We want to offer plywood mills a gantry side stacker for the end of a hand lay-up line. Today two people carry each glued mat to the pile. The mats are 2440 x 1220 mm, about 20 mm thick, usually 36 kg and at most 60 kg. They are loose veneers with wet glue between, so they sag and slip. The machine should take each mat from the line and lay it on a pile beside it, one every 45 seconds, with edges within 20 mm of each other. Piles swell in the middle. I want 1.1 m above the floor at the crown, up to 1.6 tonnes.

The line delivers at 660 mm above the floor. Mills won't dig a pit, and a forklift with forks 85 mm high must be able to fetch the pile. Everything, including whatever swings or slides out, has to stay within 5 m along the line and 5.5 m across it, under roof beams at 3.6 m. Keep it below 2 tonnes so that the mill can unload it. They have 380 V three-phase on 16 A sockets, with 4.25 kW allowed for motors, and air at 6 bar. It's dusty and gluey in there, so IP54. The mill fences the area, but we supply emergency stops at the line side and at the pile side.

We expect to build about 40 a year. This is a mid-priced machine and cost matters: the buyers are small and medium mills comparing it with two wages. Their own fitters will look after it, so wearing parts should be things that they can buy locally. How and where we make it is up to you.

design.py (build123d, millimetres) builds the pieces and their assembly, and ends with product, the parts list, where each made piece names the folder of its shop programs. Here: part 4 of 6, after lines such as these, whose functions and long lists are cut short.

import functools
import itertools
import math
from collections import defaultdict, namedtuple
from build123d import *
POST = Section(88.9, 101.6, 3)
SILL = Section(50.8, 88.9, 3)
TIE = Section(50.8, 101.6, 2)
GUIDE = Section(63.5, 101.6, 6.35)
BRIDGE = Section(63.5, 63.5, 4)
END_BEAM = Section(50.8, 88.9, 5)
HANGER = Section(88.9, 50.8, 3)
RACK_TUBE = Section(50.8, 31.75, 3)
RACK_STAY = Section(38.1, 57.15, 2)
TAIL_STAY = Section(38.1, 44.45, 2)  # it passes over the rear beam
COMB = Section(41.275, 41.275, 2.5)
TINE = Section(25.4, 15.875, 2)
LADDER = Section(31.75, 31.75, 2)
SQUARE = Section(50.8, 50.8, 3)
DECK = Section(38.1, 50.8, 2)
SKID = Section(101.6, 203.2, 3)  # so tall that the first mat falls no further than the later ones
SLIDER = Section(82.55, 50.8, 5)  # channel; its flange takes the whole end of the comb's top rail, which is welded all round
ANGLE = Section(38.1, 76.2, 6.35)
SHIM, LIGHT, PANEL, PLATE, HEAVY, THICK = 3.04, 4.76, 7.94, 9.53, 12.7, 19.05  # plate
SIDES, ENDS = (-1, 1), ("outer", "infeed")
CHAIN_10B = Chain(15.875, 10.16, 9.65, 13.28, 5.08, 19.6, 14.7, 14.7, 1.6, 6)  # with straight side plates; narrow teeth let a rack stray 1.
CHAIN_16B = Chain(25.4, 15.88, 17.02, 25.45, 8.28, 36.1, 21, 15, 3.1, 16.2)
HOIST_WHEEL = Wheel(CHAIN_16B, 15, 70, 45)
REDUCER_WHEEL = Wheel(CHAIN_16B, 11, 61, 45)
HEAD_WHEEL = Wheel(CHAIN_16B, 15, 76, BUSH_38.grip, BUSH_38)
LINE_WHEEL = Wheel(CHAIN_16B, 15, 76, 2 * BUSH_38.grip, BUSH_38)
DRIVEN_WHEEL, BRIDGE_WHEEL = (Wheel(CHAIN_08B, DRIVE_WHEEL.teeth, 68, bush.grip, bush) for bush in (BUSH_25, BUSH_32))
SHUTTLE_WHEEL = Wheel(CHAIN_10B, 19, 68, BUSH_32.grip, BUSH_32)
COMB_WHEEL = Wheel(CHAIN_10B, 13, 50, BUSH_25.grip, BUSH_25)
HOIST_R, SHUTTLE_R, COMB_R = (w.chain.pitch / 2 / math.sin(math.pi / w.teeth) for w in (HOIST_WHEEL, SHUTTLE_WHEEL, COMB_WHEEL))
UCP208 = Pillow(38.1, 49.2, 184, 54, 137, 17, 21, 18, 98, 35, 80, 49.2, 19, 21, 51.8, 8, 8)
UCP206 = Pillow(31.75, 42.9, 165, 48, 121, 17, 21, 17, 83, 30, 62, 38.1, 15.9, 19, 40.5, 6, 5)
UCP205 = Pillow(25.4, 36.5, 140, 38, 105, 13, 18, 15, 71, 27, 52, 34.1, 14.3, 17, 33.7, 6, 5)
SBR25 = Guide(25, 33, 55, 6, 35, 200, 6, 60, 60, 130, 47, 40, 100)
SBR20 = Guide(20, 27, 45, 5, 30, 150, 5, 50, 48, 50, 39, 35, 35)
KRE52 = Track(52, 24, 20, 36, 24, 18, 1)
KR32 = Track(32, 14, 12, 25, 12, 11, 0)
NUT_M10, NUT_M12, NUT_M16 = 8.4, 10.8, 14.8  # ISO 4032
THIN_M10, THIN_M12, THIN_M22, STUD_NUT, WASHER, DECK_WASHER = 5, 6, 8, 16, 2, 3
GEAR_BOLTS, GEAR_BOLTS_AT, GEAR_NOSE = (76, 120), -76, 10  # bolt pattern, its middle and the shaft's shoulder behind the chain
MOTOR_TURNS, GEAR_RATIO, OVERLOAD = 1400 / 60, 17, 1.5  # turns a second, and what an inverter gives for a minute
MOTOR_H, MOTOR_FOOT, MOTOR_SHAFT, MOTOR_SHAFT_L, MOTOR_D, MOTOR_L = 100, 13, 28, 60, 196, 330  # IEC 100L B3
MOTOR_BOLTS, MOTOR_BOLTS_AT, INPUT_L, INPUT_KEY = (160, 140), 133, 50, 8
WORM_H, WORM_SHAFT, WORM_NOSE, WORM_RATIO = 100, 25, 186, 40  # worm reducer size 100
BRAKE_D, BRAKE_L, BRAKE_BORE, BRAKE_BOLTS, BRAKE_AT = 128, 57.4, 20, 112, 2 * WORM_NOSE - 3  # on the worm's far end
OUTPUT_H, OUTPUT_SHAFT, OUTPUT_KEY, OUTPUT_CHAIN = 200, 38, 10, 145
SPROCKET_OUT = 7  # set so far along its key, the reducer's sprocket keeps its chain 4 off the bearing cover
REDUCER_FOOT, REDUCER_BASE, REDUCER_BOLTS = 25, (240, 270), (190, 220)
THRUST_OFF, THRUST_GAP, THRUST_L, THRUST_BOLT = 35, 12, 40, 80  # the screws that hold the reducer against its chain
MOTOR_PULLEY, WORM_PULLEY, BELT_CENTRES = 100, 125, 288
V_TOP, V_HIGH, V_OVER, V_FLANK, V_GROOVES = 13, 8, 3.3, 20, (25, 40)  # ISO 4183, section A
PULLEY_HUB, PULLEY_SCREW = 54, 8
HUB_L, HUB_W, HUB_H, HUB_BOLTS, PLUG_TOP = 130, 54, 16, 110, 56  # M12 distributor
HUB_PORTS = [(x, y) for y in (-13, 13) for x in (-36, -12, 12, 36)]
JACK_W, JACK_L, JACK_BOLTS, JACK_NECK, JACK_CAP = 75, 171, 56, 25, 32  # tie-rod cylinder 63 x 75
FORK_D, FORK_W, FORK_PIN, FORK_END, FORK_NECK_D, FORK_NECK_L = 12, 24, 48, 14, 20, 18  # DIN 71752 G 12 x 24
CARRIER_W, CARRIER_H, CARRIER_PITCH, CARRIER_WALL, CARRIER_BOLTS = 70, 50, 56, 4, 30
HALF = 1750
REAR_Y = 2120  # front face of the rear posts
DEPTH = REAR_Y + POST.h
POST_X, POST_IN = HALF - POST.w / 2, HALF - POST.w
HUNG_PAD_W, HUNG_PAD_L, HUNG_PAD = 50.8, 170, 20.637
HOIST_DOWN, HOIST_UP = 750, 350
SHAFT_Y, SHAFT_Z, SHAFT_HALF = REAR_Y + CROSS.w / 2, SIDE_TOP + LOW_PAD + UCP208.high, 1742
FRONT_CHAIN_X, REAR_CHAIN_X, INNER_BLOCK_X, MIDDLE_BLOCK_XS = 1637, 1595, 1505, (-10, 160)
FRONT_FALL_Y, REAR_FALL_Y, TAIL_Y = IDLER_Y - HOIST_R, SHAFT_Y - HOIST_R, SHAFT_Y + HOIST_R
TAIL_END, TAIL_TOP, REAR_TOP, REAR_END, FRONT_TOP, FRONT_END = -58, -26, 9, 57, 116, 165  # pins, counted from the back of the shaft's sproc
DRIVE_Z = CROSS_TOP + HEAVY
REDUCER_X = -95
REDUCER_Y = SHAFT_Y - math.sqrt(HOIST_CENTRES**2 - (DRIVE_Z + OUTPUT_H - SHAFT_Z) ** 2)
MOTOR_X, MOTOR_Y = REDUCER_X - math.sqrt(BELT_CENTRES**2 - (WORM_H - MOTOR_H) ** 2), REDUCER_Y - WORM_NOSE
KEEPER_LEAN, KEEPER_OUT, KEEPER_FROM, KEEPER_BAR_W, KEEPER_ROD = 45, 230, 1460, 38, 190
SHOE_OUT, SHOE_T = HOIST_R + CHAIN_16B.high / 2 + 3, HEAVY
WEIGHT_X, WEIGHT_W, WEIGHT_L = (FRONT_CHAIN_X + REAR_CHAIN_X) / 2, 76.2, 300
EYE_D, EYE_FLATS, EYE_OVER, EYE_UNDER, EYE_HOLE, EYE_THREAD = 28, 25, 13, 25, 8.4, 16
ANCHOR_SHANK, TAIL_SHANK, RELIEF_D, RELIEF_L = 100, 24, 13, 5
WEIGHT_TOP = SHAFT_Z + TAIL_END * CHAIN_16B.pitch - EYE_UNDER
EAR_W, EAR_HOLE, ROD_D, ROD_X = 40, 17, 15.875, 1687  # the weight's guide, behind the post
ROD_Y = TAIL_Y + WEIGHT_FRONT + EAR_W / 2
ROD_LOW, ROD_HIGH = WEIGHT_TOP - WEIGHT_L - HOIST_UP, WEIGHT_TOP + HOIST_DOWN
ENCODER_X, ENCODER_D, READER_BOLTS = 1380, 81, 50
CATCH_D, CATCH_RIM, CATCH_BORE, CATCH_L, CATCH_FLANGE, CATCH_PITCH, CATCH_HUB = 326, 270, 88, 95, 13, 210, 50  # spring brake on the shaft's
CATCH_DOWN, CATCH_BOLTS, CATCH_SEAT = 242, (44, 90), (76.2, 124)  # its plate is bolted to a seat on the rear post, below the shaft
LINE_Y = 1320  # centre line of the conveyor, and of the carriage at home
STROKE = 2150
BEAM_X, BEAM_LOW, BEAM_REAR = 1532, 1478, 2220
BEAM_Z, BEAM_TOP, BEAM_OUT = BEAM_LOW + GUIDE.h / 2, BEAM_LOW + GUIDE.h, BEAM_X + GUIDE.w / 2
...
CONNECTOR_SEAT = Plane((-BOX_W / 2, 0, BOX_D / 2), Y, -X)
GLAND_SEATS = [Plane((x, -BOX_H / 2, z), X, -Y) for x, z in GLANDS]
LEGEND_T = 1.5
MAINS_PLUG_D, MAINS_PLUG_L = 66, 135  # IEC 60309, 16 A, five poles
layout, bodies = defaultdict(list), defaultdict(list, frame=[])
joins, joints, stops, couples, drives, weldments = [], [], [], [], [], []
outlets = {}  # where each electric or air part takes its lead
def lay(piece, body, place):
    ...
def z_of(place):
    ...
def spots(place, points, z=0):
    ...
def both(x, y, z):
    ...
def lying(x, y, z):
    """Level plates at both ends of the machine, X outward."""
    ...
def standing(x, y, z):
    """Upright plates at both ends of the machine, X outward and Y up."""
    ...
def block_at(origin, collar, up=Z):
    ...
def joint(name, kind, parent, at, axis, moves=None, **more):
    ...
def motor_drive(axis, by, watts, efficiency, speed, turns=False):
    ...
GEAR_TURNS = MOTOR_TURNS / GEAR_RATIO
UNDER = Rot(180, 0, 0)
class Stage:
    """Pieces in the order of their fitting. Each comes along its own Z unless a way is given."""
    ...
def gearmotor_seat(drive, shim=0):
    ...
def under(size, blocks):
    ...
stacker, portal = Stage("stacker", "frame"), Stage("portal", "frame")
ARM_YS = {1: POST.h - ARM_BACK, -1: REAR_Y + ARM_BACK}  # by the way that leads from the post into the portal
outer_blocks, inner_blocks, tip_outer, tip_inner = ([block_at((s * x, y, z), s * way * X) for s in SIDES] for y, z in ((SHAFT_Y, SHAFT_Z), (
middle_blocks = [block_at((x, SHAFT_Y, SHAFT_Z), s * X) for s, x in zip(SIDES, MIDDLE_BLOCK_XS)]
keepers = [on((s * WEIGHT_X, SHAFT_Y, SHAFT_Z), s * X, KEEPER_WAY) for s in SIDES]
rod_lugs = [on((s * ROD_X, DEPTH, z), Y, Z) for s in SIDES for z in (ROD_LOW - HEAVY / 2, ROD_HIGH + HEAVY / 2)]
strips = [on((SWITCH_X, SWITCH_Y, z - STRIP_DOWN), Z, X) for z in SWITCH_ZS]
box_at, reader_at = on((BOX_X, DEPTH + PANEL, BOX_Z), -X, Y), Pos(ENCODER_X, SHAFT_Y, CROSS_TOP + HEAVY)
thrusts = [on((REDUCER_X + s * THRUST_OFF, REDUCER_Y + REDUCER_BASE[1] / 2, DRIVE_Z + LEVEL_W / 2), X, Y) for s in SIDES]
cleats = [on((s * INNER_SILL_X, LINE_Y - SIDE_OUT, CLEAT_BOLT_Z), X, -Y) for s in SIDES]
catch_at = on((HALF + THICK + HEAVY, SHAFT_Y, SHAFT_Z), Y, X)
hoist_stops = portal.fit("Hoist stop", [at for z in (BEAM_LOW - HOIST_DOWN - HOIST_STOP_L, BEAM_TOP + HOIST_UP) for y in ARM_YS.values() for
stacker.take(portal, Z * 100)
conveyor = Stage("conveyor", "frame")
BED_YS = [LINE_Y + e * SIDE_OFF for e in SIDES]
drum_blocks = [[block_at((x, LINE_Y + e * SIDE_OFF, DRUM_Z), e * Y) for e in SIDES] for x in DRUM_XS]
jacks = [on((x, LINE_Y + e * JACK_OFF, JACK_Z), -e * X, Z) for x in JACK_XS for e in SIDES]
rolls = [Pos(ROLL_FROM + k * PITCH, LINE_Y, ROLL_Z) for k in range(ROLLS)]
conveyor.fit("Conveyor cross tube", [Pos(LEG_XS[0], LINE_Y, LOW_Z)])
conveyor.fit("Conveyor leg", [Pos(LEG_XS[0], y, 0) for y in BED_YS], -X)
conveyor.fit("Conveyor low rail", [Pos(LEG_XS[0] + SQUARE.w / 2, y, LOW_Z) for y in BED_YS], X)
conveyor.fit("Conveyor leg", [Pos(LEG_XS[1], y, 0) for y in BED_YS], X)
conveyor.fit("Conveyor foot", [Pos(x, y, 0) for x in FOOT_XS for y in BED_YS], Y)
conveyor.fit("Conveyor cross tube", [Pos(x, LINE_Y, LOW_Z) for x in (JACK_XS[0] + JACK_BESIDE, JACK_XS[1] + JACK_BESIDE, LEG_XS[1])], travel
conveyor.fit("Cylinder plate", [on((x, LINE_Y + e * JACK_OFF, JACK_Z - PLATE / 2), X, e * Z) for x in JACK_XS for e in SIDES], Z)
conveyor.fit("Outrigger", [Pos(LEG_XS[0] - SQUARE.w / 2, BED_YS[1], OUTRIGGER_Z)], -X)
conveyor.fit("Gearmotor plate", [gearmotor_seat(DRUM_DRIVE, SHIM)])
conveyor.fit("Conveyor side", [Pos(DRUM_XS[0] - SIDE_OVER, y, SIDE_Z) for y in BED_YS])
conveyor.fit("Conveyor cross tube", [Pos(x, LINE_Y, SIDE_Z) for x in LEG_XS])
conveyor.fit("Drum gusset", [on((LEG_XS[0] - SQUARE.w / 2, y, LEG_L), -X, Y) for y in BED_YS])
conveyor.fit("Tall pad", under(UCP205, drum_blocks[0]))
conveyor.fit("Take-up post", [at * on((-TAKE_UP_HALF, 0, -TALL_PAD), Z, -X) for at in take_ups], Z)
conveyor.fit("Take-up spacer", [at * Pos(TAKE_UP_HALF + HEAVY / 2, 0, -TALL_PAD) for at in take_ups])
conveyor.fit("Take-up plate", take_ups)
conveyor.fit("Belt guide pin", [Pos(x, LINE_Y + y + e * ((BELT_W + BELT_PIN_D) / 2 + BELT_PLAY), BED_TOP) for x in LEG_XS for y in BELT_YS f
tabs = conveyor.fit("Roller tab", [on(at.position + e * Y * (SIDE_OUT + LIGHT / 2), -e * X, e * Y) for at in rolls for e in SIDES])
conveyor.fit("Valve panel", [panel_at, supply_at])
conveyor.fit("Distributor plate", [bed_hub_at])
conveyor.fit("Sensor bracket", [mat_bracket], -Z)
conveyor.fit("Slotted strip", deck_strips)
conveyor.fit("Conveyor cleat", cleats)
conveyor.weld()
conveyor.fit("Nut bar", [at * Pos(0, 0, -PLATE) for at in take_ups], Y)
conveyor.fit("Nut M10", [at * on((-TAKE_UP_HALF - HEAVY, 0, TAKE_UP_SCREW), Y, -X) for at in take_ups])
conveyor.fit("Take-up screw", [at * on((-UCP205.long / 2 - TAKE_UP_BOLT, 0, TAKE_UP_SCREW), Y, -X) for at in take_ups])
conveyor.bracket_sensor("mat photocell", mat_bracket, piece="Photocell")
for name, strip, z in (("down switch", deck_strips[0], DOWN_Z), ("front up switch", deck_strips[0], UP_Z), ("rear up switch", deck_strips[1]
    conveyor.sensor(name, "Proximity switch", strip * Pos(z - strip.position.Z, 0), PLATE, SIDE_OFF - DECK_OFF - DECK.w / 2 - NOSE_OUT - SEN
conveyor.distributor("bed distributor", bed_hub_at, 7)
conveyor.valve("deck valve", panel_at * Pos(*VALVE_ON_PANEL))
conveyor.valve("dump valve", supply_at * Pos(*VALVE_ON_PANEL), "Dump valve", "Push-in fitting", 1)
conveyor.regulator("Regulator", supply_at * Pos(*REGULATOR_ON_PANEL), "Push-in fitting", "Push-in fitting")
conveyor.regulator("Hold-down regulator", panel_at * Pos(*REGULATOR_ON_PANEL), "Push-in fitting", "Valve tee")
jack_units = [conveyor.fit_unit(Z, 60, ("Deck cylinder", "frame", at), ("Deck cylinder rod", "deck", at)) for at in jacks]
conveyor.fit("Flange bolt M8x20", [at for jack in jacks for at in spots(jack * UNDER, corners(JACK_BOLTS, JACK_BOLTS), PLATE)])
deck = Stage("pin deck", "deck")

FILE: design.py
DECK_YS, DECK_Z = [LINE_Y + e * DECK_OFF for e in (0, -1, 1)], DECK_LOW + DECK.h / 2
deck.fit("Deck rail", [Pos(PIN_XS[0] - DECK_ENDS, DECK_YS[0], DECK_Z)])
deck.fit("Deck rung", [Pos(x + DECK_OFF - JACK_OFF, LINE_Y + e * DECK_OFF / 2, DECK_Z) for x in JACK_XS for e in SIDES])
deck.fit("Deck rail", [Pos(PIN_XS[0] - DECK_ENDS, y, DECK_Z) for y in DECK_YS[1:]])
deck.fit("Deck lug", [on((x, LINE_Y + e * JACK_OFF, DECK_LOW - PLATE / 2), X, e * Z) for x in JACK_XS for e in SIDES], -Z)
deck.fit("Deck pin", [Pos(x, y, DECK_LOW + DECK.h) for y in DECK_YS for x in PIN_XS])
deck.fit("Deck flag", [on((x, LINE_Y + e * DECK_OFF, DECK_LOW), e * Y, e * X) for x, e in zip(DECK_FLAG_XS, SIDES)], -Z)
deck.weld()
conveyor.fit("Deck washer", [at * Pos(0, 0, JACK_L + JACK_NECK) for at in jacks], body="deck")
conveyor.take(deck, Z * 300)
for piece, z in (("Deck washer", DECK_LOW), ("Deck nut", DECK_LOW + DECK_WASHER)):
    conveyor.fit(piece, [at * Pos(0, 0, z - JACK_Z) for at in jacks], body="deck")
joint("deck", "slide", "frame", jacks[0].position, Z, range=[0, DECK_STROKE])
stops.extend({"joint": "deck", "at": end, "between": jack_units[0][::-1]} for end in (0, DECK_STROKE))
drives.append({"joint": "deck", "by": jack_units[0], "rated": 6000, "peak": 7400, "speed": 75})

for k, at in enumerate(rolls):
    axle, _ = conveyor.fit_unit(Z, 60, ("Roller axle", "frame", at), ("Roller shell", f"roller {k + 1}", at * Rot(90, 0, 0)))
    joins.extend([axle, tab, "rests"] for tab in tabs[2 * k : 2 * k + 2])
    joint(f"roller {k + 1}", "hinge", "frame", at.position, -Y)
drum_tubes = []
for name, x, blocks in zip(("drive drum", "tail drum"), DRUM_XS, drum_blocks):
    drum, drum_at = Stage(name + " with bearings", "frame"), on((x, LINE_Y, DRUM_Z), Y, Z)
    drum.fit(name.capitalize() + " shaft", [drum_at], body=name)
    drum.fit("Drum disc", [drum_at * on((-DRUM_L / 2, 0, 0), Y, -X)], travel=160, body=name)
    drum_tubes += drum.fit("Drum tube", [drum_at], Y, DRUM_L + 160, name)
    drum.fit("Drum disc", [drum_at * on((DRUM_L / 2, 0, 0), Y, X)], travel=160, body=name)
    drum.weld()
    for e, block in zip(SIDES, blocks):
        drum.pillow_block(UCP205, block, name, e * Y, 160)
    if name == "drive drum":
        drum_sprocket = drum.clamped("Driven sprocket", DRIVEN_WHEEL, DRUM_DRIVEN, name, Y, 60)
    conveyor.take(drum, Z * 120)
    conveyor.bolt_down(UCP205, blocks, 42, 30 if name == "drive drum" else 40)
belts = conveyor.wind(*[("Conveyor belt", "frame", Pos(sum(DRUM_XS) / 2, LINE_Y + y, DRUM_Z)) for y in BELT_YS])
joint("conveyor", "hinge", "frame", (DRUM_XS[0], LINE_Y, DRUM_Z), -Y, "drive drum")
joint("tail drum", "hinge", "frame", (DRUM_XS[1], LINE_Y, DRUM_Z), -Y)
couples.append({"follows": "tail drum", "drive": "conveyor", "between": drum_tubes[::-1], "belt": belts[0]})
couples.extend({"follows": f"roller {k + 1}", "drive": "conveyor", "between": [f"Roller shell-{k + 1}", drum_tubes[0]], "belt": belts[k % len(belts)]} for k in range(ROLLS))
conveyor.fit("Motor shim", [gearmotor_seat(DRUM_DRIVE)])
motor = conveyor.gearmotor("conveyor motor", "Travel", DRUM_DRIVE, "Drum chain", drum_sprocket, "conveyor", SHIM)
motor_drive("conveyor", motor, 750, 0.85, 360 * GEAR_TURNS, turns=True)
stacker.take(conveyor, Z * 150, X * 2 * HALF)
stacker.fit("Flange bolt M10x25", [at * Pos(0, 0, PANEL) for at in cleats])

# ---------------------------------------------------------------- carriage
carriage = Stage("carriage unit", "carriage")
CROSS_YS = [LINE_Y + e * SPAN for e in SIDES]
QUARTERS = [(s, e) for e in SIDES for s in SIDES]
shoes = [at for e in SIDES for at in lying(BEAM_X, LINE_Y + e * (SPAN - BLOCK_IN), CAR_TOP)]
comb_blocks = [block_at((x, COMB_SHAFT_Y, COMB_SHAFT_Z), X) for x in COMB_BLOCK_XS]
open_stops = [on((s * END_X, LINE_Y + e * END_HALF, LOWER_TOP), e * X, -e * Y) for s, e in QUARTERS]
shut_stops = [on((s * END_X, LINE_Y + e * SHUT_STOP, LOWER_TOP), -e * X, e * Y) for s, e in QUARTERS]

rams = [on((x, LINE_Y + e * RAM_OFF, RAM_Z), -e * X, Z) for e in SIDES for x in RAM_XS]
seat_at = Pos(SEAT_X, CROSS_YS[0] + SILL.w / 2 + 80, CAR_TOP - SILL.h + 14)  # a shelf behind the front cross beam
comb_brackets = [on((END_X + END_BEAM.w / 2 + ANGLE.w, LINE_Y - COMB_FLAG_AT + way, COMB_SWITCH_Z - BRACKET_HOLE), -X, Y) for way in (0, COMB_STROKE)]

carriage.fit("Motor bearer", [Pos(COMB_CHAIN_X - GEAR_BOLTS_AT, LINE_Y, LOWER_TOP - SQUARE.h / 2)])
carriage.fit("Lower cross beam", [Pos(0, y, LOWER_Z) for y in CROSS_YS], travel=100)
carriage.fit("End beam", both(END_X, LINE_Y, LOWER_Z), travel=100)
carriage.fit("End beam cap", open_stops, Z, 100)
carriage.fit("Shut stop", shut_stops, Z)
carriage.fit("Comb shaft pad", under(UCP205, comb_blocks))
carriage.fit("Comb motor plate", [gearmotor_seat(COMB_DRIVE)])
carriage.fit("Roller stand", [on((s * (STAND_X + HEAVY / 2), COMB_SHAFT_Y, COMB_SHAFT_Z), Y, X) for s in SIDES], Z)
carriage.fit("Ram lug", [on((x, LINE_Y + e * (SPAN - SILL.w / 2), RAM_Z), -e * Y, Z) for e in SIDES for x in RAM_XS], -Z)
for s in SIDES:
    carriage.fit("Hanger", [at for y in CROSS_YS for at in both(HANGER_X + s * HANGER.w / 2, y, LOWER_TOP)], -Y)
carriage.fit("Upper cross beam", [Pos(0, y, CAR_TOP - SILL.h / 2) for y in CROSS_YS])
carriage.fit("Block shoe", shoes)
carriage.fit("Shuttle flag", [on((SHOE_TO, at.position.Y, CAR_TOP + PLATE - SHOE_FLAG_H / 2), Y, X) for at in shoes[1::2]])
strikers = carriage.fit("Striker", both(STRIKER_X, CROSS_YS[1], CAR_TOP - SILL.h), Y)
carriage.fit("Rack stay", both(RACK_X, CROSS_YS[0] - SILL.w / 2, CAR_TOP - RACK_STAY.h / 2), -Y)
carriage.fit("Tail stay", both(RACK_X, CROSS_YS[1] + SILL.w / 2, CAR_TOP - TAIL_STAY.h / 2), Y)
carriage.fit("Rack tube", both(RACK_X, RACK_FROM, CAR_TOP + RACK_TUBE.h / 2))
shuttle_racks = carriage.fit("Shuttle rack", [on((s * RACK_X, BRIDGE_Y, RACK_Z), Y, X) for s in SIDES], Z)
carriage.fit("Carrier tray", [on((LOOP_X, TRAY_FROM, CAR_TOP), -X, Y)], Z)
carriage.fit("Valve seat", [seat_at], Y)
carriage.fit("Comb switch bracket", comb_brackets, X)
carriage.weld()
for name, bracket in zip(("open switch", "shut switch"), comb_brackets):
    carriage.bracket_sensor(name, bracket, (END_BEAM.w - SLIDER.w) / 2 + ANGLE.w - ANGLE.wall - LIGHT - SENSE_GAP)
carriage.distributor("carriage distributor", seat_at * Pos(*HUB_ON_SEAT), 5)
carriage.valve("hold-down valve", seat_at * Pos(*VALVE_ON_SEAT))
comb_buffers = carriage.fit("Buffer", [at * Pos(COMB_BUFFER_OFF, SBR20.axis) for at in open_stops + shut_stops], travel=20)

hold_down = Stage("hold-down frame", "hold-down")
LADDER_Z = LADDER_LOW + LADDER.h / 2
ladder_rails = hold_down.fit("Hold-down rail", [Pos(LADDER_X, LINE_Y - LADDER_OFF, LADDER_Z)])
hold_down.fit("Hold-down rung", [Pos(x, LINE_Y, LADDER_Z) for x in RUNG_XS])
ladder_rails += hold_down.fit("Hold-down rail", [Pos(LADDER_X, LINE_Y + LADDER_OFF, LADDER_Z)])
for piece, places in (("Fork lug", rams[:2]), ("Slotted fork lug", rams[2:])):
    hold_down.fit(piece, [at * on((0, 0, LADDER_LOW + LADDER.h - RAM_Z), Z, X) for at in places], Z)
fingers = [on((x, LINE_Y + e * LADDER_OFF, LADDER_LOW + LADDER.h + PLATE), e * Y, Z) for e in SIDES for x in FINGER_XS]
hold_down.fit("Finger pad", fingers)
hold_down.weld()
hold_down.fit("Edge finger", fingers)
hold_down.fit("Flange bolt M8x12", [at * Pos(0, 0, SHIM) for at in fingers])
grips = hold_down.fit("Grip strip", [Pos(LADDER_X, LINE_Y + e * LADDER_OFF, GRIP_LOW) for e in SIDES], -Z)
joins.extend([grip, rail, "glue"] for grip, rail in zip(grips, ladder_rails))
ram_units = [[lay("Hold-down cylinder", "carriage", at), lay("Hold-down cylinder rod", "hold-down", at * Pos(0, 0, -HOLD_UP))] for at in rams]
PAST_RACK = X * 70  # cylinders and their tees come down beside the shuttle's rack
for unit in ram_units:
    carriage.lead(unit, Z * 75, PAST_RACK, Z * 400)
forks = [at * Pos(0, 0, FORK_Z - RAM_Z) for at in rams]
carriage.fit("Thin nut M22", [at * Pos(0, 0, -PLATE) * UNDER for at in rams])
reed_at = rams[1] * Pos(0, 0, REED_Z)
reed, clip = (carriage.fit(piece, [reed_at], X, 30)[0] for piece in ("Reed switch", "Switch clip"))
joins.extend([clip, held, "clamp"] for held in (ram_units[1][0], reed))
carriage.fit("Grommet", [Pos(LOOP_X + lane, DROP_Y, CAR_TOP) for lane in DROP_LANES])
carriage.fit("Rod lock nut", [at * Pos(0, 0, FORK_PIN + PUSH_OVER + PUSH_L) for at in forks], -Z, body="hold-down")
carriage.fit("Push rod", [at * Pos(0, 0, FORK_PIN + PUSH_OVER) for at in forks], -Z, body="hold-down")
carriage.fit("Nut M12", [at * Pos(0, 0, FORK_PIN) for at in forks], -Z, body="hold-down")
carriage.fit("Fork", forks, -Z, body="hold-down")
carriage.take(hold_down, -Z * 60)
carriage.fit("Fork bolt", [at * on((FORK_W / 2, 0, 0), Y, X) for at in forks], body="hold-down")
carriage.fit("Lock nut M12", [at * on((-FORK_W / 2, 0, 0), Y, -X) for at in forks], body="hold-down")
joint("hold-down", "slide", "carriage", rams[0].position, -Z, range=[-HOLD_UP, HOLD_DOWN])
stops.extend({"joint": "hold-down", "at": end, "between": ram_units[0][::-1]} for end in (-HOLD_UP, HOLD_DOWN))
# At its own 2 bar the hold-down presses with 390 N and its weight of 210, and lifts with 330.
drives.append({"joint": "hold-down", "by": ram_units[0], "rated": 270, "peak": 330, "speed": 200})

comb_racks, comb_bushes = [], []


def fit_comb(e, name):
    """The front comb (e = -1) has its racks under the sprockets, the rear comb over them."""
    y = LINE_Y + e * COMB_OPEN
    bushes = [[Pos(s * END_X, LINE_Y + e * off, LOWER_TOP) for off in COMB_BLOCKS] for s in SIDES]
    for s, end, places in zip(SIDES, ENDS, bushes):
        slide, rail_at = Stage(f"{name}'s {end} rail", "carriage"), Pos(s * END_X, LINE_Y + e * COMB_RAIL_AT, LOWER_TOP)
        slide.fit("Comb rail", [rail_at])
        comb_bushes.extend(slide.fit("Comb block", [at], e * Y, COMB_RAIL_L, name)[0] for at in places)
        carriage.take(slide, Z * 60)
        carriage.fit("Cap screw M5x12", spots(rail_at, rail_holes(SBR20, COMB_RAIL_SCREWS), SBR20.foot))
    comb = Stage(name + " frame", name)
    comb.fit("Comb top rail", [Pos(0, y, COMB_TOP_Z)])
    comb.fit("Slider", [on((s * END_X, LINE_Y + e * SLIDER_FROM, SLIDER_TOP), e * X, e * Y) for s in SIDES], Z)
    comb.fit("Comb upright", [Pos(x, y, TINE_TOP + COMB.h) for x in UPRIGHT_XS], -Z)
    comb.fit("Tine rail", [Pos(0, y, TINE_TOP + COMB.h / 2)], -Z)
    comb.fit("Tine", [on(((k - TINES // 2) * PITCH, y + e * COMB.w / 2, TINE_TOP - TINE.h / 2), -e * X, Z) for k in range(TINES)], -Z)
    if e < 0:
        comb.fit("Lower rack bar", both(COMB_RACK_X, y + COMB.w / 2, COMB_SHAFT_Z - BAR_OFF), Y)
        comb.fit("Comb flag", [on((END_X + SLIDER.w / 2, LINE_Y - COMB_FLAG_AT, COMB_SWITCH_Z + COMB_FLAG_L / 4), Y, X)])
    else:
        comb.fit("Rack riser", both(COMB_RACK_X, y, COMB_TOP_Z + COMB.h / 2))
        comb.fit("Upper rack bar", both(COMB_RACK_X, COMB_SHAFT_Y - BAR_PAST, COMB_SHAFT_Z + BAR_OFF))
    first_pin = COMB_SHAFT_Y + (e > 0) * CHAIN_10B.pitch / 2  # a tooth stands opposite a gap
    comb_racks.extend(comb.fit("Comb rack", [on((s * COMB_RACK_X, first_pin, COMB_SHAFT_Z + e * (COMB_R + MESH)), e * Y, X) for s in SIDES], -e * Z))
    comb.weld()
    carriage.take(comb, Z * 20, Y * e * 2 * END_HALF)
    carriage.fit("Flange bolt M6x16", [at for bush in bushes[0] + bushes[1] for at in spots(bush, corners(SBR20.bolts_x, SBR20.bolts_y), SBR20.top + SLIDER.wall)], body=name)


lower_rollers, upper_rollers = ([on((s * STAND_X, COMB_SHAFT_Y + y, COMB_SHAFT_Z + z), Y, -s * X) for s in SIDES] for y, z in RACK_ROLLERS)
carriage.track_rollers("Rack", KR32, lower_rollers, HEAVY)
fit_comb(-1, "front comb")
shaft = Stage("comb shaft with bearings", "carriage")
shaft.fit("Comb shaft", [Pos(0, COMB_SHAFT_Y, COMB_SHAFT_Z)], body="comb shaft")
comb_driven = shaft.clamped("Driven sprocket", DRIVEN_WHEEL, COMB_DRIVEN, "comb shaft", -X, 1000)
for way, block in zip((-X, X, X), comb_blocks):
    shaft.pillow_block(UCP205, block, "comb shaft", way, 1000)
comb_pinions = [shaft.clamped("Comb sprocket", COMB_WHEEL, at, "comb shaft", s * X, 60) for s, at in zip(SIDES, COMB_WHEELS)]
carriage.take(shaft, Z * 30, -Y * 300, Z * 30, -Y * 700)
carriage.bolt_down(UCP205, comb_blocks, 95)
fit_comb(1, "rear comb")
carriage.track_rollers("Rack", KR32, upper_rollers, HEAVY, -Y)
COMB_FEED = COMB_WHEEL.teeth * CHAIN_10B.pitch / 360  # mm a degree
joint("combs", "slide", "carriage", (END_X, LINE_Y - COMB_BLOCKS[0], LOWER_TOP + SBR20.axis), Y, "front comb", range=[-COMB_OVERRUN, COMB_STROKE + COMB_OVERRUN])
joint("comb shaft", "hinge", "carriage", comb_blocks[1].position, X)
joint("rear comb", "slide", "carriage", (END_X, LINE_Y + COMB_BLOCKS[0], LOWER_TOP + SBR20.axis), -Y, range=[-COMB_OVERRUN, COMB_STROKE + COMB_OVERRUN])
couples.append({"follows": "comb shaft", "drive": "combs", "ratio": 1 / COMB_FEED, "between": [comb_pinions[0], comb_racks[0]]})
couples.append({"follows": "rear comb", "drive": "comb shaft", "ratio": COMB_FEED, "between": [comb_racks[2], comb_pinions[0]]})
stops.append({"joint": "combs", "at": -COMB_OVERRUN, "between": [comb_bushes[1], comb_buffers[0]]})
stops.append({"joint": "combs", "at": COMB_STROKE + COMB_OVERRUN, "between": [comb_bushes[0], comb_buffers[4]]})
motor = carriage.gearmotor("comb motor", "Comb", COMB_DRIVE, "Short chain", comb_driven, "comb shaft")
motor_drive("combs", motor, 550, 0.85, 360 * GEAR_TURNS * COMB_FEED)

# ---------------------------------------------------------------- lift frame
lift = Stage("lift frame", "lift")
noses = [on((s * BEAM_X, NOSE_Y, BEAM_Z), X, -Y) for s in SIDES]
home_stops, out_stops = ([on((s * (BEAM_X - GUIDE.w / 2), y - e * STOP_OFF, STOP_Z), -s * X, e * Y) for s in SIDES] for y, e in ((CROSS_YS[1], -1), (CROSS_YS[1] - STROKE, 1)))
shuttle_blocks = [block_at((s * SHUTTLE_BLOCK_X, BRIDGE_Y, SHUTTLE_Z), s * X, -Z) for s in SIDES]
feeler_strip = on((-FEELER_OUT, FEELER_Y, PHOTOCELL_Z + SLOT_L / 2 - 10), Z, -X)
photocell_at = on((-FEELER_OUT - PLATE / 2, FEELER_Y, PHOTOCELL_Z), Z, -X) * Rot(0, PHOTOCELL_DIP, 0)
SHUTTLE_SWITCHES = ("home switch", "home slow switch", "out switch", "out slow switch")
shuttle_brackets = [on((BEAM_OUT + ANGLE.w, y + e * (BLOCK_END - lead), BEAM_TOP - 20), -X, Y) for y, e in ((LINE_Y, 1), (LINE_Y - STROKE, -1)) for lead in (STOP_LEAD, SLOW_LEAD)]
arch_at, loop_at = on((ARCH_X, 0, 0), Y, X), on((LOOP_X, 0, 0), Y, X)
carrier_feet = [plane * carrier_links(path, r)[k] * on((FOOT_AT, side * CARRIER_H / 2, 0), Z, -side * Y) for plane, path, r in ((arch_at, ARCH, ARCH_R), (loop_at, LOOP, LOOP_R)) for k, side in ((0, -1), (-1, 1))]

lift.fit("Rear beam", [Pos(0, BEAM_REAR - TIE.w / 2, BEAM_Z)])
lift.fit("Guide beam", both(BEAM_X, RAIL_Y, BEAM_Z), travel=110)
lift.fit("Nose cap", noses)
lift.fit("Home stop", home_stops)
lift.fit("Out stop", out_stops)
lift.fit("Leg packer", [on((s * BEAM_OUT, BRIDGE_Y, BEAM_Z), Y, s * X) for s in SIDES])
lift.fit("Bridge leg", both(LEG_IN + BRIDGE.w / 2, BRIDGE_Y, BEAM_LOW), travel=110)
lift.fit("Bridge beam", [Pos(0, BRIDGE_Y, BRIDGE_LOW + BRIDGE.h / 2)])
lift.fit("Drop leg", both(TOP_TUBE_X, BEAM_REAR - TIE.w / 2, BEAM_TOP))
lift.fit("Top tube", both(TOP_TUBE_X, TOP_TUBE_FROM, TOP_TUBE_Z), travel=110)
lift.fit("Hung pad", [at * Pos(0, 0, -BEARING_SHIM) for at in under(UCP206, shuttle_blocks)])
lift.fit("Gearmotor plate", [gearmotor_seat(SHUTTLE_DRIVE, SHIM)])
lift.fit("Front lug", lying(BEAM_OUT, FRONT_FALL_Y, LUG_TOP))
lift.fit("Rear lug", lying(BEAM_OUT, REAR_FALL_Y, LUG_TOP))
lift.fit("Lug gusset", [at for e in SIDES for at in standing(BEAM_OUT, FRONT_FALL_Y + e * GUSSET_OFF, LUG_TOP - HEAVY)], -Z, 100)
roller_arms = lift.fit("Roller arm", [at for y in ARM_YS.values() for at in standing(BEAM_OUT, y, BEAM_Z)], Z, 110)
lift.fit("Roller cheek", [on((s * ARM_END, y + e * THICK / 2, BEAM_Z - ROLLER_OFF), e * Y, s * X) for e, y in ARM_YS.items() for s in SIDES])
lift.fit("Feeler tube", [Pos(-BEAM_OUT - COMB.w / 2, FEELER_Y, FEELER_LOW)], -X)
lift.fit("Slotted strip", [feeler_strip], -X)
lift.fit("Height flag", standing(BEAM_OUT, SWITCH_Y, BEAM_Z)[1:], X)
lift.fit("Carrier arm", standing(BEAM_OUT, carrier_feet[1].position.Y, carrier_feet[1].position.Z)[1:], X)
lift.fit("Sensor bracket", shuttle_brackets, X)
lift.weld()
lift.track_rollers("Post", KRE52, [on((s * ROLLER_X, y - e * THICK / 2, BEAM_Z + ROLLER_OFF - KRE52.throw), Z, -e * Y) for e, y in ARM_YS.items() for s in SIDES], THICK, Z)
lift.rails("Shuttle rail", SBR25, RAIL_SCREWS, both(BEAM_X, RAIL_Y, BEAM_TOP))
# 950 N a block against a rating of 6000 N for 50 km: 12,000 km, or 2.9 million mats.
for at in shoes[::-1]:
    lift.fit("Shuttle block", [at * Pos(0, 0, -SBR25.top)], -Y, RAIL_L, "carriage")
shuttle_buffers = lift.fit("Shuttle buffer", [at * Pos(BEAM_X - GUIDE.w / 2 - STRIKER_X, 0) for at in home_stops + out_stops], travel=20)
SLANT = PLATE / 2 / math.cos(math.radians(PHOTOCELL_DIP))
lift.fit("Wedge washer", [photocell_at * Rot(0, turn, 0) * Pos(0, 0, SLANT) for turn in (0, 180)])
lift.sensor("pile photocell", "Photocell", photocell_at * Pos(0, 0, -SLANT - WEDGE_L), 2 * (SLANT + WEDGE_L), 9)
for name, bracket in zip(SHUTTLE_SWITCHES, shuttle_brackets):
    lift.bracket_sensor(name, bracket, BEAM_OUT + ANGLE.w - ANGLE.wall - SHOE_TO - LIGHT - SENSE_GAP)
lift.distributor("bridge distributor", Pos(BRIDGE_HUB_X, BRIDGE_Y, BRIDGE_TOP), 5)
for name, strip, inward in zip(("low switch", "pick switch", "high switch"), strips, (1, 0, -1)):
    stacker.sensor(name, "Proximity switch", strip * Pos(STRIP_DOWN + inward * (HOIST_LEAD - FLAG_H / 2), 0), PLATE, SWITCH_X - FLAG_END - SENSE_GAP)
stacker.distributor("post distributor", on((HALF, POST.h / 2 + 20, POST_HUB_Z), -Z, X))
stacker.take(lift, -Y * (DEPTH + 100))
stacker.body = "lift"
stacker.track_rollers("Post", KRE52, [on((s * ARM_END, y + e * (ARM_BACK + KRE52.d / 2 + POST_PLAY), BEAM_Z - ROLLER_OFF - KRE52.throw), Z, s * X) for e, y in ARM_YS.items() for s in SIDES], THICK)

shaft = Stage("shuttle shaft with bearings", "lift")
shaft.fit("Shuttle shaft", [Pos(0, BRIDGE_Y, SHUTTLE_Z)], body="shuttle shaft")
shuttle_driven = shaft.clamped("Bridge sprocket", BRIDGE_WHEEL, SHUTTLE_DRIVEN, "shuttle shaft", X, 300)
for s, block in zip(SIDES, shuttle_blocks):
    shaft.pillow_block(UCP206, block, "shuttle shaft", s * X, 160)
shuttle_pinions = [shaft.clamped("Shuttle sprocket", SHUTTLE_WHEEL, at, "shuttle shaft", s * X, 60) for s, at in zip(SIDES, SHUTTLE_WHEELS)]
carriage.take(shaft, Z * 100)  # it rides in on the racks, and is then bolted up under the bridge
stacker.take(carriage, -Y * 2000, Z * 60, -Y * 2200)  # its strikers go over the out stops
stacker.fit("Flange bolt M6x20", [at for shoe in shoes for at in spots(shoe, corners(SBR25.bolts_x, SBR25.bolts_y), PLATE)], body="carriage")
stacker.fit("Bearing shim", under(UCP206, shuttle_blocks), -Y, HUNG_PAD_L)
stacker.bolt_down(UCP206, shuttle_blocks, 150, 35)
stacker.fit("End plate", noses)
stacker.fit("Flange bolt M10x25", [at for nose in noses for at in spots(nose * Rot(0, 0, 90), pair(END_BOLTS), HEAVY)])
joint("shuttle", "slide", "lift", (BEAM_X, CROSS_YS[0], BEAM_TOP + SBR25.axis), Y, "carriage", range=[-STROKE - OVERRUN, OVERRUN])
joint("shuttle shaft", "hinge", "lift", shuttle_blocks[1].position, X)
couples.append({"follows": "shuttle shaft", "drive": "shuttle", "ratio": 360 / (SHUTTLE_WHEEL.teeth * CHAIN_10B.pitch), "between": [shuttle_pinions[0], shuttle_racks[0]]})
stops.append({"joint": "shuttle", "at": OVERRUN, "between": [strikers[0], shuttle_buffers[0]]})
stops.append({"joint": "shuttle", "at": -STROKE - OVERRUN, "between": [strikers[0], shuttle_buffers[2]]})
stacker.fit("Motor shim", [gearmotor_seat(SHUTTLE_DRIVE)])
motor = stacker.gearmotor("shuttle motor", "Travel", SHUTTLE_DRIVE, "Short chain", shuttle_driven, "shuttle shaft", SHIM)
motor_drive("shuttle", motor, 750, 0.85, GEAR_TURNS * SHUTTLE_WHEEL.teeth * CHAIN_10B.pitch)

# ---------------------------------------------------------------- hoist
stacker.body = "frame"
HOIST_TURN = -360 / (HOIST_WHEEL.teeth * CHAIN_16B.pitch)  # degrees a millimetre
stacker.fit("Nut M12", [at * Pos(0, 0, KEEPER_OUT + PLATE) for at in keepers])
stacker.fit("Keeper rod", [at * Pos(0, 0, SHOE_OUT + 1 + KEEPER_ROD) for at in keepers], travel=KEEPER_ROD)
for out in (KEEPER_OUT, SHOE_OUT + SHOE_T + NUT_M12):
    stacker.fit("Nut M12", [at * Pos(0, 0, out) * UNDER for at in keepers], travel=KEEPER_ROD)
stacker.fit("Keeper shoe", [at * Pos(0, 0, SHOE_OUT) for at in keepers], -KEEPER_WAY, 15)
stacker.fit("Encoder reader", [reader_at])
stacker.fit("Cap screw M4x12", spots(reader_at, pair(READER_BOLTS), 6))
shaft = Stage("hoist shaft with bearings", "frame")
shaft.fit("Hoist shaft", [Pos(0, SHAFT_Y, SHAFT_Z)], body="hoist shaft")
hoist_driven = shaft.clamped("Line sprocket", LINE_WHEEL, HOIST_WHEELS[0], "hoist shaft", X, 2 * HALF)
for s, block in zip(SIDES, middle_blocks):
    shaft.pillow_block(UCP208, block, "hoist shaft", s * X, HALF)
ring_at = on((ENCODER_X, SHAFT_Y, SHAFT_Z), Z, X)
shaft.fit("Encoder ring", [ring_at], travel=500, body="hoist shaft")
shaft.fit("Set screw M6", [ring_at * on((UCP208.bore / 2 + 6, 0, 11), Y, X)], body="hoist shaft")
head_sprockets = []
for k, s in enumerate(SIDES):
    shaft.pillow_block(UCP208, inner_blocks[k], "hoist shaft", s * X, 400)
    head_sprockets.append([shaft.clamped("Hoist sprocket", HEAD_WHEEL, at, "hoist shaft", s * X, 300) for at in HOIST_WHEELS[1 + k :: 2]])
    shaft.pillow_block(UCP208, outer_blocks[k], "hoist shaft", s * X, 200)
stacker.take(shaft, -Y * 120, Z * 400)
stacker.bolt_down(UCP208, outer_blocks + inner_blocks + middle_blocks)
# This brake holds the shaft itself, should the reducer's chain break.
stacker.fit("Catch plate", [catch_at * Pos(0, 0, -HEAVY)], travel=150)
stacker.fit("Flange bolt M12x30", spots(catch_at * Pos(0, -CATCH_DOWN), corners(*CATCH_BOLTS)))
_, catch_hub = stacker.fit_unit(X, 150, ("Catch brake", "frame", catch_at), ("Catch brake hub", "hoist shaft", catch_at))
stacker.fit("Flange bolt M10x25", spots(catch_at, corners(CATCH_PITCH, CATCH_PITCH), CATCH_FLANGE))
(catch_bush,) = stacker.fit("Clamp bush 38", [catch_at * Pos(0, 0, CATCH_HUB)], body="hoist shaft")
joins.extend([catch_bush, held, "clamp"] for held in (bodies["hoist shaft"][0], catch_hub))
# The whole range is there only over an empty pallet. Over the conveyor the controller keeps the hoist above -340
joint("hoist", "slide", "frame", (POST_X, POST.h / 2, BEAM_Z), Z, "lift", range=[-HOIST_DOWN, HOIST_UP], after={"shuttle": -STROKE})
joint("hoist shaft", "hinge", "frame", middle_blocks[1].position, X)
couples.append({"follows": "hoist shaft", "drive": "hoist", "ratio": HOIST_TURN, "cable": True})  # through the four roller chains
stops.append({"joint": "hoist", "at": -HOIST_DOWN, "between": [roller_arms[0], hoist_stops[0]]})
stops.append({"joint": "hoist", "at": HOIST_UP, "between": [roller_arms[0], hoist_stops[4]]})

reducer_at, motor_at = Pos(REDUCER_X, REDUCER_Y, DRIVE_Z), on(BELT_DRIVE.position, X, -Y)
# The brake holds the worm itself, so that no V-belt lies between it and the load.
brake_at = WORM_AT * Pos(0, 0, -BRAKE_AT) * UNDER
wheel_at = HOIST_DRIVE * DRIVING * Pos(0, 0, -SPROCKET_OUT)
reducer = stacker.fit_unit(Z, 200, ("Reducer case", "frame", reducer_at), ("Reducer worm", "worm", WORM_AT), ("Reducer wheel", "worm wheel", wheel_at), ("Worm brake", "frame", brake_at))
stacker.fit("Flange bolt M12x55", spots(reducer_at, corners(*REDUCER_BOLTS), REDUCER_FOOT))
stacker.fit("Lock nut M12", spots(reducer_at * UNDER, corners(*REDUCER_BOLTS), HEAVY), travel=110)

stacker.fit("Nut M16", [at * Pos(0, 0, THRUST_GAP + THRUST_L) for at in thrusts])
stacker.fit("Thrust screw", [at * Pos(0, 0, THRUST_BOLT) for at in thrusts], travel=THRUST_BOLT)
hoist_driving = stacker.keyed("Reducer sprocket", REDUCER_WHEEL, OUTPUT_SHAFT, OUTPUT_KEY, HOIST_DRIVE * DRIVING, "worm wheel")
motor = stacker.fit_unit(Z, 400, ("Hoist motor housing", "frame", motor_at), ("Hoist motor rotor", "hoist rotor", BELT_DRIVE), ("Hoist motor cowl", "frame", motor_at))
for foot in spots(Pos(MOTOR_X, MOTOR_Y + MOTOR_BOLTS_AT, DRIVE_Z), corners(*MOTOR_BOLTS)):
    stacker.fit("Flange bolt M10x40", [foot * Pos(0, 0, -HEAVY) * UNDER], travel=140)
    for piece, z in (("Washer", MOTOR_FOOT), ("Lock nut M10", MOTOR_FOOT + WASHER)):
        stacker.lead([lay(piece, "frame", foot * Pos(0, 0, z))], Z * 18, X * (foot.position.X - MOTOR_X) * 0.6, Z * 400)
pulleys = []
for piece, at, bore, body in (("Motor pulley", BELT_DRIVE, MOTOR_SHAFT, "hoist rotor"), ("Worm pulley", WORM_AT, WORM_SHAFT, "worm")):
    pulleys += stacker.fit(piece, [at], body=body)
    stacker.fit("Set screw M8", [at * on((key_top(bore, INPUT_KEY) + 8, 0, PULLEY_SCREW), Y, X)], travel=16, body=body)
    joint(body, "hinge", "frame", at.position + Y * 20, -Y)
v_belts = stacker.wind(*[("V-belt", "frame", BELT_DRIVE * Pos(0, 0, z)) for z in V_GROOVES])
joint("worm wheel", "hinge", "frame", (REDUCER_X, REDUCER_Y, DRIVE_Z + OUTPUT_H), X)
couples.append({"follows": "worm wheel", "drive": "hoist shaft", "between": [hoist_driving, hoist_driven], "belt": stacker.wind(("Reducer chain", "frame", HOIST_DRIVE))[0]})
couples.append({"follows": "worm", "drive": "worm wheel", "ratio": WORM_RATIO, "between": reducer[1:3], "unit": True})
couples.append({"follows": "hoist rotor", "drive": "worm", "between": pulleys, "belt": v_belts[0]})
# From rest, at a worm efficiency of 0.39, the loaded hoist asks 15 N m; the motor gives 15, and 22 for a minute.
motor_drive("hoist", motor[:2], 2200, 0.58, MOTOR_TURNS * MOTOR_PULLEY / WORM_PULLEY / WORM_RATIO * REDUCER_WHEEL.teeth * CHAIN_16B.pitch)

for k, (s, end) in enumerate(zip(SIDES, ENDS)):
    name = end + " idler"
    idler = Stage(name + " with bearings", "frame")
    idler.fit("Idler shaft", [IDLERS[k]], body=name)
    idler.fit("Idler key", [IDLERS[k] * Pos(KEY_AT, 0, UCP208.bore / 2 - KEY_DEEP)], body=name)
    idler_sprocket = idler.keyed("Idler sprocket", HOIST_WHEEL, UCP208.bore, OUTPUT_KEY, IDLERS[k] * IDLER_WHEEL, name, s * X, 200)
    idler.pillow_block(UCP208, tip_inner[k], name, -s * X, 100)
    idler.pillow_block(UCP208, tip_outer[k], name, s * X, 100)
    stacker.take(idler, Z * 100)
    stacker.bolt_down(UCP208, [tip_inner[k], tip_outer[k]])
    joint(name, "hinge", "frame", tip_outer[k].position, X)

    name = end + " weight"
    weight = Stage(name + " with eyes", name)
    weight.fit("Tail weight", [Pos(s * WEIGHT_X, TAIL_Y, WEIGHT_TOP)])
    weight.fit("Weight ear", [on((s * (WEIGHT_X + WEIGHT_W / 2), ROD_Y, WEIGHT_TOP - down), s * X, Z) for down in (20, WEIGHT_L - 20)], s * X)
    weight.weld()
    weight.fit("Tail eye", [Pos(s * x, TAIL_Y, WEIGHT_TOP + EYE_UNDER) for x in (REAR_CHAIN_X, FRONT_CHAIN_X)])
    stacker.take(weight, Y * 100)
    stacker.fit("Weight rod", [Pos(s * ROD_X, ROD_Y, (ROD_LOW + ROD_HIGH) / 2)], travel=1500)
    stacker.fit("Set screw M6", [at * on((ROD_Y - DEPTH + ROD_D / 2 + 6, 0, 0), Y, X) for at in rod_lugs[2 * k : 2 * k + 2]])
    joint(name, "slide", "frame", (s * ROD_X, ROD_Y, WEIGHT_TOP), -Z, range=[-HOIST_DOWN, HOIST_UP])
    couples.append({"follows": name, "drive": "hoist shaft", "ratio": 1 / HOIST_TURN, "cable": True})  # through the tails of two roller chains

    for which, x, last, run in (("Rear", REAR_CHAIN_X, REAR_END, 0), ("Front", FRONT_CHAIN_X, FRONT_END, TOP_RUN)):
        plane, pin = on((s * x, 0, 0), Y, X), hoist_pin(last, run)
        stacker.fit("Nut M16", [Pos(s * x, pin.X, LUG_TOP)], body="lift")
        stacker.fit("Chain anchor", [Pos(s * x, pin.X, pin.Y)], travel=ANCHOR_SHANK, body="lift")
        stacker.fit("Nut M16", [Pos(s * x, pin.X, LUG_TOP - HEAVY) * UNDER], body="lift")
        strands = stacker.wind((f"{which} chain fall", "lift", plane), (f"{which} chain run", "frame", plane), ("Chain tail", name, plane))
    couples.append({"follows": end + " idler", "drive": "hoist shaft", "between": [idler_sprocket, head_sprockets[k][1]], "belt": strands[1]})

# ---------------------------------------------------------------- terminal box and cable carriers
stacker.fit("Terminal box", [box_at])
stacker.fit("Cap screw M5x8", spots(box_at, corners(*BOX_BOLTS), BOX_WALL), travel=BOX_D)
stacker.earth("portal", box_at * Pos(*BOX_EARTH, BOX_WALL) * Rot(0, 0, -90))
stacker.fit("Terminal row", [box_at * Pos(0, ROW_Y, BOX_WALL)], travel=BOX_D)
stacker.fit("Gland", [box_at * Location(seat) for seat in GLAND_SEATS])
stacker.fit("Connector", [box_at * Location(CONNECTOR_SEAT)])
door, door_at = Stage("door", "frame"), box_at * Pos(0, 0, BOX_D)
door.fit("Box door", [door_at])
door.fit("Stop button", [door_at * Pos(*STOP_BUTTON, 2)])
door.fit("Thin nut M22", [door_at * Pos(*STOP_BUTTON) * UNDER])
stacker.take(door, Y * 60)
stacker.wind(("Arch carrier strand", "frame", arch_at), ("Arch carrier bend", "lift", arch_at))
stacker.wind(("Loop carrier bend", "lift", loop_at), ("Loop carrier strand", "carriage", loop_at))
for foot, body in zip(carrier_feet, ("frame", "lift", "lift", "carriage")):
    stacker.fit("Cap screw M4x8", spots(foot, pair(CARRIER_BOLTS), CARRIER_WALL), body=body)

# ---------------------------------------------------------------- control cabinet
cabinet, cabinet_at = Stage("control cabinet", "frame"), Pos(CABINET_X, CABINET_Y, 0)
desk_at, doorway_at, back_at = cabinet_at * Location(DESK), cabinet_at * on((0, 0, DOOR_Z), X, -Y), cabinet_at * on((0, CABINET_D, BACK_Z), X, -Y)
chassis_at, handle_at = back_at * Pos(0, 0, WELD_NUT + SHIM), doorway_at * Pos(*HANDLE)
back_bolts = spots(back_at, [at for k in (-1, 0, 1) for at in pair(2 * BACK_BOLT_X, k * BACK_BOLT_PITCH)])
pivots = [doorway_at * on((PIVOT_X, s * DOOR_H / 2, -PIVOT_IN), X, -s * Y) for s in SIDES]
vents = [cabinet_at * on((s * CABINET_W / 2, CABINET_D / 2, z), s * Y, s * X) for s, z in zip(SIDES, VENT_ZS)]
shell_stud, door_stud = cabinet_at * on((-120, 120, CABINET_LOW + SKIN), -Y, Z), doorway_at * on((-240, -300, -SKIN), -Y, -Z)

cabinet.fit("Cabinet shell", [cabinet_at])
(rebate,) = cabinet.fit("Cabinet rebate", [doorway_at * Pos(0, 0, -REBATE_D - SKIN) * UNDER])
walls = []
for k, (s, name) in enumerate(zip(SIDES, ("left", "right"))):
    side = Stage(name + " side with nuts", "frame")
    walls += side.fit(f"Cabinet {name} side", [cabinet_at])
    side.fit("Weld nut", [at * Pos(0, 0, SKIN) for at in back_bolts[k::2]])
    side.weld()
    cabinet.take(side, s * X * 60)
cabinet.fit("Cabinet foot", [cabinet_at * on((s * (CABINET_W / 2 - STILT_IN), CABINET_D / 2 + e * (CABINET_D / 2 - STILT_IN), 0), -s * X if s == e else -e * Y, Z) for s, e in QUARTERS], -Z)
cabinet.fit("Earth stud", [shell_stud])
cabinet.weld(*walls)
cabinet.stud_earth("shell", shell_stud)
resistor_at = cabinet_at * Pos(*RESISTOR_AT, CABINET_LOW + SKIN)
cabinet.fit("Braking resistor", [resistor_at])
cabinet.fit("Cap screw M5x12", spots(resistor_at, pair(RESISTOR_BOLTS), RESISTOR_FOOT))
cabinet.fit("Nut M5", spots(resistor_at * UNDER, pair(RESISTOR_BOLTS), SKIN))
joins.append([*cabinet.fit("Door seal", [doorway_at * Pos(0, 0, -REBATE_D)]), rebate, "glue"])
for piece, at, wall in zip(("Filter fan", "Outlet filter"), vents, walls):
    joins.append([*cabinet.fit(piece, [at], travel=80), wall, "snap"])

door = Stage("cabinet door", "frame")
door.fit("Cabinet door", [doorway_at])
door.fit("Weld nut", [at * Pos(0, 0, SKIN) for at in pivots])
door.fit("Earth stud", [door_stud])
door.weld()
door.stud_earth("door", door_stud)
door.fit("Door handle", [handle_at])
door.fit("Thin nut M22", [handle_at * Pos(0, 0, -SKIN) * UNDER])
cabinet.fit("Pivot washer", [pivots[0] * UNDER], -Y)
cabinet.take(door, -Y * 60)
for at in pivots:
    cabinet.lead([lay("Cap screw M6x12", "frame", at * Pos(0, 0, SKIN + WELD_NUT))], z_of(at) * 60, X * 100, Y * CABINET_D)
cabinet.fit("Door tongue", [handle_at * Pos(0, 0, -REBATE_D - SKIN)], Y, CABINET_D)

screen_at = desk_at * Pos(*SCREEN)
cabinet.fit("Touch panel", [screen_at])
cabinet.fit("Nut M5", spots(screen_at * UNDER, corners(*SCREEN_STUDS), SKIN))
cabinet.fit("Legend holder", spots(desk_at, BUTTONS))
for piece, at in zip(["Push button"] * 3 + ["Stop button", "Green lamp", "Red lamp", "Yellow lamp", "Selector"], spots(desk_at, BUTTONS, LEGEND_T)):
    cabinet.fit(piece, [at])
cabinet.fit("Thin nut M22", [at * UNDER for at in spots(desk_at, BUTTONS, -SKIN)])

Gear = namedtuple("Gear", "piece size x y")  # where it stands on the mounting plate
main_breaker, *line_contactors, safety_relay, power_supply, plc = (Gear(*one, DIN_YS[0]) for one in (
    ("Main breaker", BREAKER, -225), ("Contactor", CONTACTOR, -165), ("Contactor", CONTACTOR, -115), ("Safety relay", SAFETY_RELAY, -55), ("Power supply", POWER_SUPPLY, 10), ("Controller", PLC, 160)))
breakers = [Gear("Motor breaker", BREAKER, x, DIN_YS[1]) for x in INVERTER_XS]
brake_contactors = [Gear("Contactor", CONTACTOR, x + 60, DIN_YS[1]) for x in INVERTER_XS]
inverters = [Gear("Travel inverter" if k else "Hoist inverter", INVERTER, x, INVERTER_Y) for k, x in enumerate(INVERTER_XS)]
terminals = Gear("Cabinet terminals", TERMINALS, 0, DIN_YS[2])

chassis = Stage("back with switchgear", "frame")
chassis.fit("Mounting plate", [chassis_at])
chassis.fit("Weld nut", spots(back_at, corners(*CHASSIS_BOLTS)), Y)
chassis.weld()
din_rails = dict(zip(DIN_YS, chassis.fit("DIN rail", [chassis_at * Pos(0, y) for y in DIN_YS])))
chassis.fit("Cap screw M4x8", spots(chassis_at, DIN_SCREWS, 1))
for gear in (main_breaker, *line_contactors, safety_relay, power_supply, plc, *breakers, *brake_contactors, terminals):
    joins.append([*chassis.fit(gear.piece, [chassis_at * Pos(gear.x, gear.y)]), din_rails[gear.y], "snap"])
for gear in inverters:
    chassis.fit(gear.piece, [chassis_at * Pos(gear.x, gear.y)])
chassis.fit("Cap screw M4x12", spots(chassis_at, INVERTER_SCREWS, INVERTER_FOOT), travel=INVERTER.deep + 10)
chassis.earth("chassis", chassis_at * Pos(*CHASSIS_EARTH))
chassis.fit("Cabinet back", [back_at], Y)
chassis.fit("Flange bolt M6x16", spots(back_at * UNDER, corners(*CHASSIS_BOLTS), SKIN))
chassis.fit("Trunk gland", [at * UNDER for at in spots(back_at, TRUNK_GLANDS, -SKIN)])
chassis.fit("Gland nut", spots(back_at, TRUNK_GLANDS))
cabinet.take(chassis, Y * CABINET_D)
cabinet.fit("Flange bolt M6x16", [at * Pos(0, 0, -SKIN) * UNDER for at in back_bolts])
stacker.take(cabinet, Z * 100, X * CABINET_W)
mains_at = cabinet_at * on((100, CABINET_D + 400, MAINS_PLUG_D / 2), Y, X)
stacker.fit("Supply plug", [mains_at], Z)

# ---------------------------------------------------------------- pallet stand and work
stand = Stage("pallet stand", "frame")
stand.fit("Floor strip", [Pos(0, PILE_Y - FLOOR_STRIP_OFF, 0)])
skids = stand.fit("Pallet skid", [Pos(k * SKID_PITCH, PILE_Y, LIGHT + SKID.h / 2) for k in (0, *SIDES)])
stand.fit("Floor strip", [Pos(0, PILE_Y + FLOOR_STRIP_OFF, 0)], -Z)
stand.weld()
stacker.take(stand, Z * 100, -Y * SKID_L)
(pile,) = stacker.fit("Pile", [Pos(PILE_X, PILE_Y, LIGHT + SKID.h)], -Y, 1500)
joins.extend([pile, skid, "rests"] for skid in skids)
stacker.fit("Mat", [Pos(MAT_FROM + MAT_L / 2, LINE_Y, BELT_TOP)], X, 1700, "mat")
FEED = Vector(PILE_X - MAT_FROM - MAT_L / 2, 0, TINE_TOP - BELT_TOP)  # the mat's way, seen from the carriage as it comes down
joint("mat", "slide", "carriage", (MAT_FROM, LINE_Y, BELT_TOP), FEED.normalized(), range=[0, FEED.length], loose=True)


# ================================================================ cables and hoses
POWER, SIGNAL, LEAD = 11, 8, 4
BLACK, GREY, RED, EARTH = "black rubber", "#8a8d90 plastic", "#d22f3c plastic", "#9ab82c plastic"
cables = []

def cable(d, finish, *route):
    """The route names a body, then the corners that move with it; a corner's fourth number is its own bend radius."""
    points = []
    for item in route:
        if isinstance(item, str):
            body = item
        else:
            x, y, z, *radius = item
            points.append((body, Vector(x, y, z), radius[0] if radius else 4 * d))
    legs = [q[1] - p[1] for p, q in zip(points, points[1:])]
    through = [(*points[0][:2], legs[0])]
    for k, (before, after) in enumerate(zip(legs, legs[1:])):
        body, corner, radius = points[k + 1]
        room = min(before.length * (0.95 if k == 0 else 0.49), after.length * (0.95 if k == len(legs) - 2 else 0.49))
        cut = min(radius * math.tan(math.radians(before.get_angle(after) / 2)), room)
        through += [(body, corner - before.normalized() * cut, before), (body, corner + after.normalized() * cut, after)]
    through.append((*points[-1][:2], legs[-1]))
    cables.append({"d": d, "finish": finish, "through": [[body, list(at), list(way.normalized())] for body, at, way in through]})


def at_part(name, *point):
    return (outlets[name] * Pos(*point)).position


def plug(hub, port, out=25):
    """From a distributor's plug outward."""
    return [at_part(hub + " distributor", *HUB_PORTS[port], PLUG_TOP + way) for way in (0, out)]


def hub_end(hub):
    return [at_part(hub + " distributor", HUB_L / 2 + out, 0, HUB_H / 2) for out in (45, 0)]


def from_gland(k, down_to):
    mouth = (box_at * Location(GLAND_SEATS[k])).position
    terminal = (box_at * Pos(GLANDS[k][0] + 12 * (k // 5), ROW_Y - ROW_H / 2, 30)).position
    return ["frame", terminal, terminal - Z * 25, mouth + Z * 30, (mouth.X, mouth.Y, down_to)]


def down_rear_post(k, lane):
    y = REAR_Y + 10 + 13 * lane
    return [*from_gland(k, 840), (HALF + 7, y, 760), (HALF + 7, y, 260)]


def on_sill(lane, y):
    """The cables lie on the side sill, four abreast."""
    return (HALF - 43 + 12 * (lane % 4), y, SILL.h + 6 + POWER * (lane // 4))


def along_sill(k, lane, y=330):
    return [*down_rear_post(k, lane), (HALF + 7, REAR_Y - 50, 190 - 10 * lane), on_sill(lane, REAR_Y - 200), on_sill(lane, y)]


def on_rail(side, lane, x):
    """On a low rail of the conveyor; the lanes count inward, and the inner ones lie over the cylinder plates."""
    return (x, LINE_Y + side * (SIDE_OUT - 6 - 8 * lane), FOOT_H + SQUARE.h + 5 + PLATE * (lane > 2))


def across_bed(lane, x):
    return [on_rail(side, lane, x) for side in SIDES]


def off_the_bed(lane, sill_lane):
    """From the front low rail past its leg to the side sill."""
    x, _, z = on_rail(-1, lane, LEG_XS[1] - 110)
    y = BED_YS[0] + 40 + 8 * lane
    return [on_rail(-1, lane, x), (x + 60, y, z + 8), (LEG_XS[1] + 50, y, z + 8), on_sill(sill_lane, y)]


def from_bed_plug(port, lane, way):
    """Over the distributor's plate and down onto the front low rail."""
    start = plug("bed", port, 40 - 20 * (port // 4))
    x, y, top = start[1].X, on_rail(-1, lane, 0)[1], PANEL_Z + 55 - 10 * (port // 4)
    return ["frame", *start, (x, start[1].Y, top), (x, y, top), on_rail(-1, lane, x + way * 80)]


def up_to_bridge(lane):
    """Up the post, through the arch, along the guide beam and up the bridge's leg."""
    x, beside, low, front = ARCH_X + lane, LEG_IN + BRIDGE.w / 2 + lane, BEAM_LOW - 10, BRIDGE_Y - BRIDGE.w / 2 - 14
    inner = beside - PAST_STOP
    return [(x, POST.h + 50, 150), (x, ARCH[0][0], 320), (x, *ARCH[0]), "lift", *[(x, y, z, ARCH_R) for y, z in ARCH[1:-1]], (x, ARCH[-1][0], low - 90), (inner, ARCH[-1][0] + 110 - lane, low - 90),
            (inner, ARCH[-1][0] + 260, low), (inner, POST.h + 20, low), (beside, front, low), (beside, front, BRIDGE_LOW + 28 + lane)]
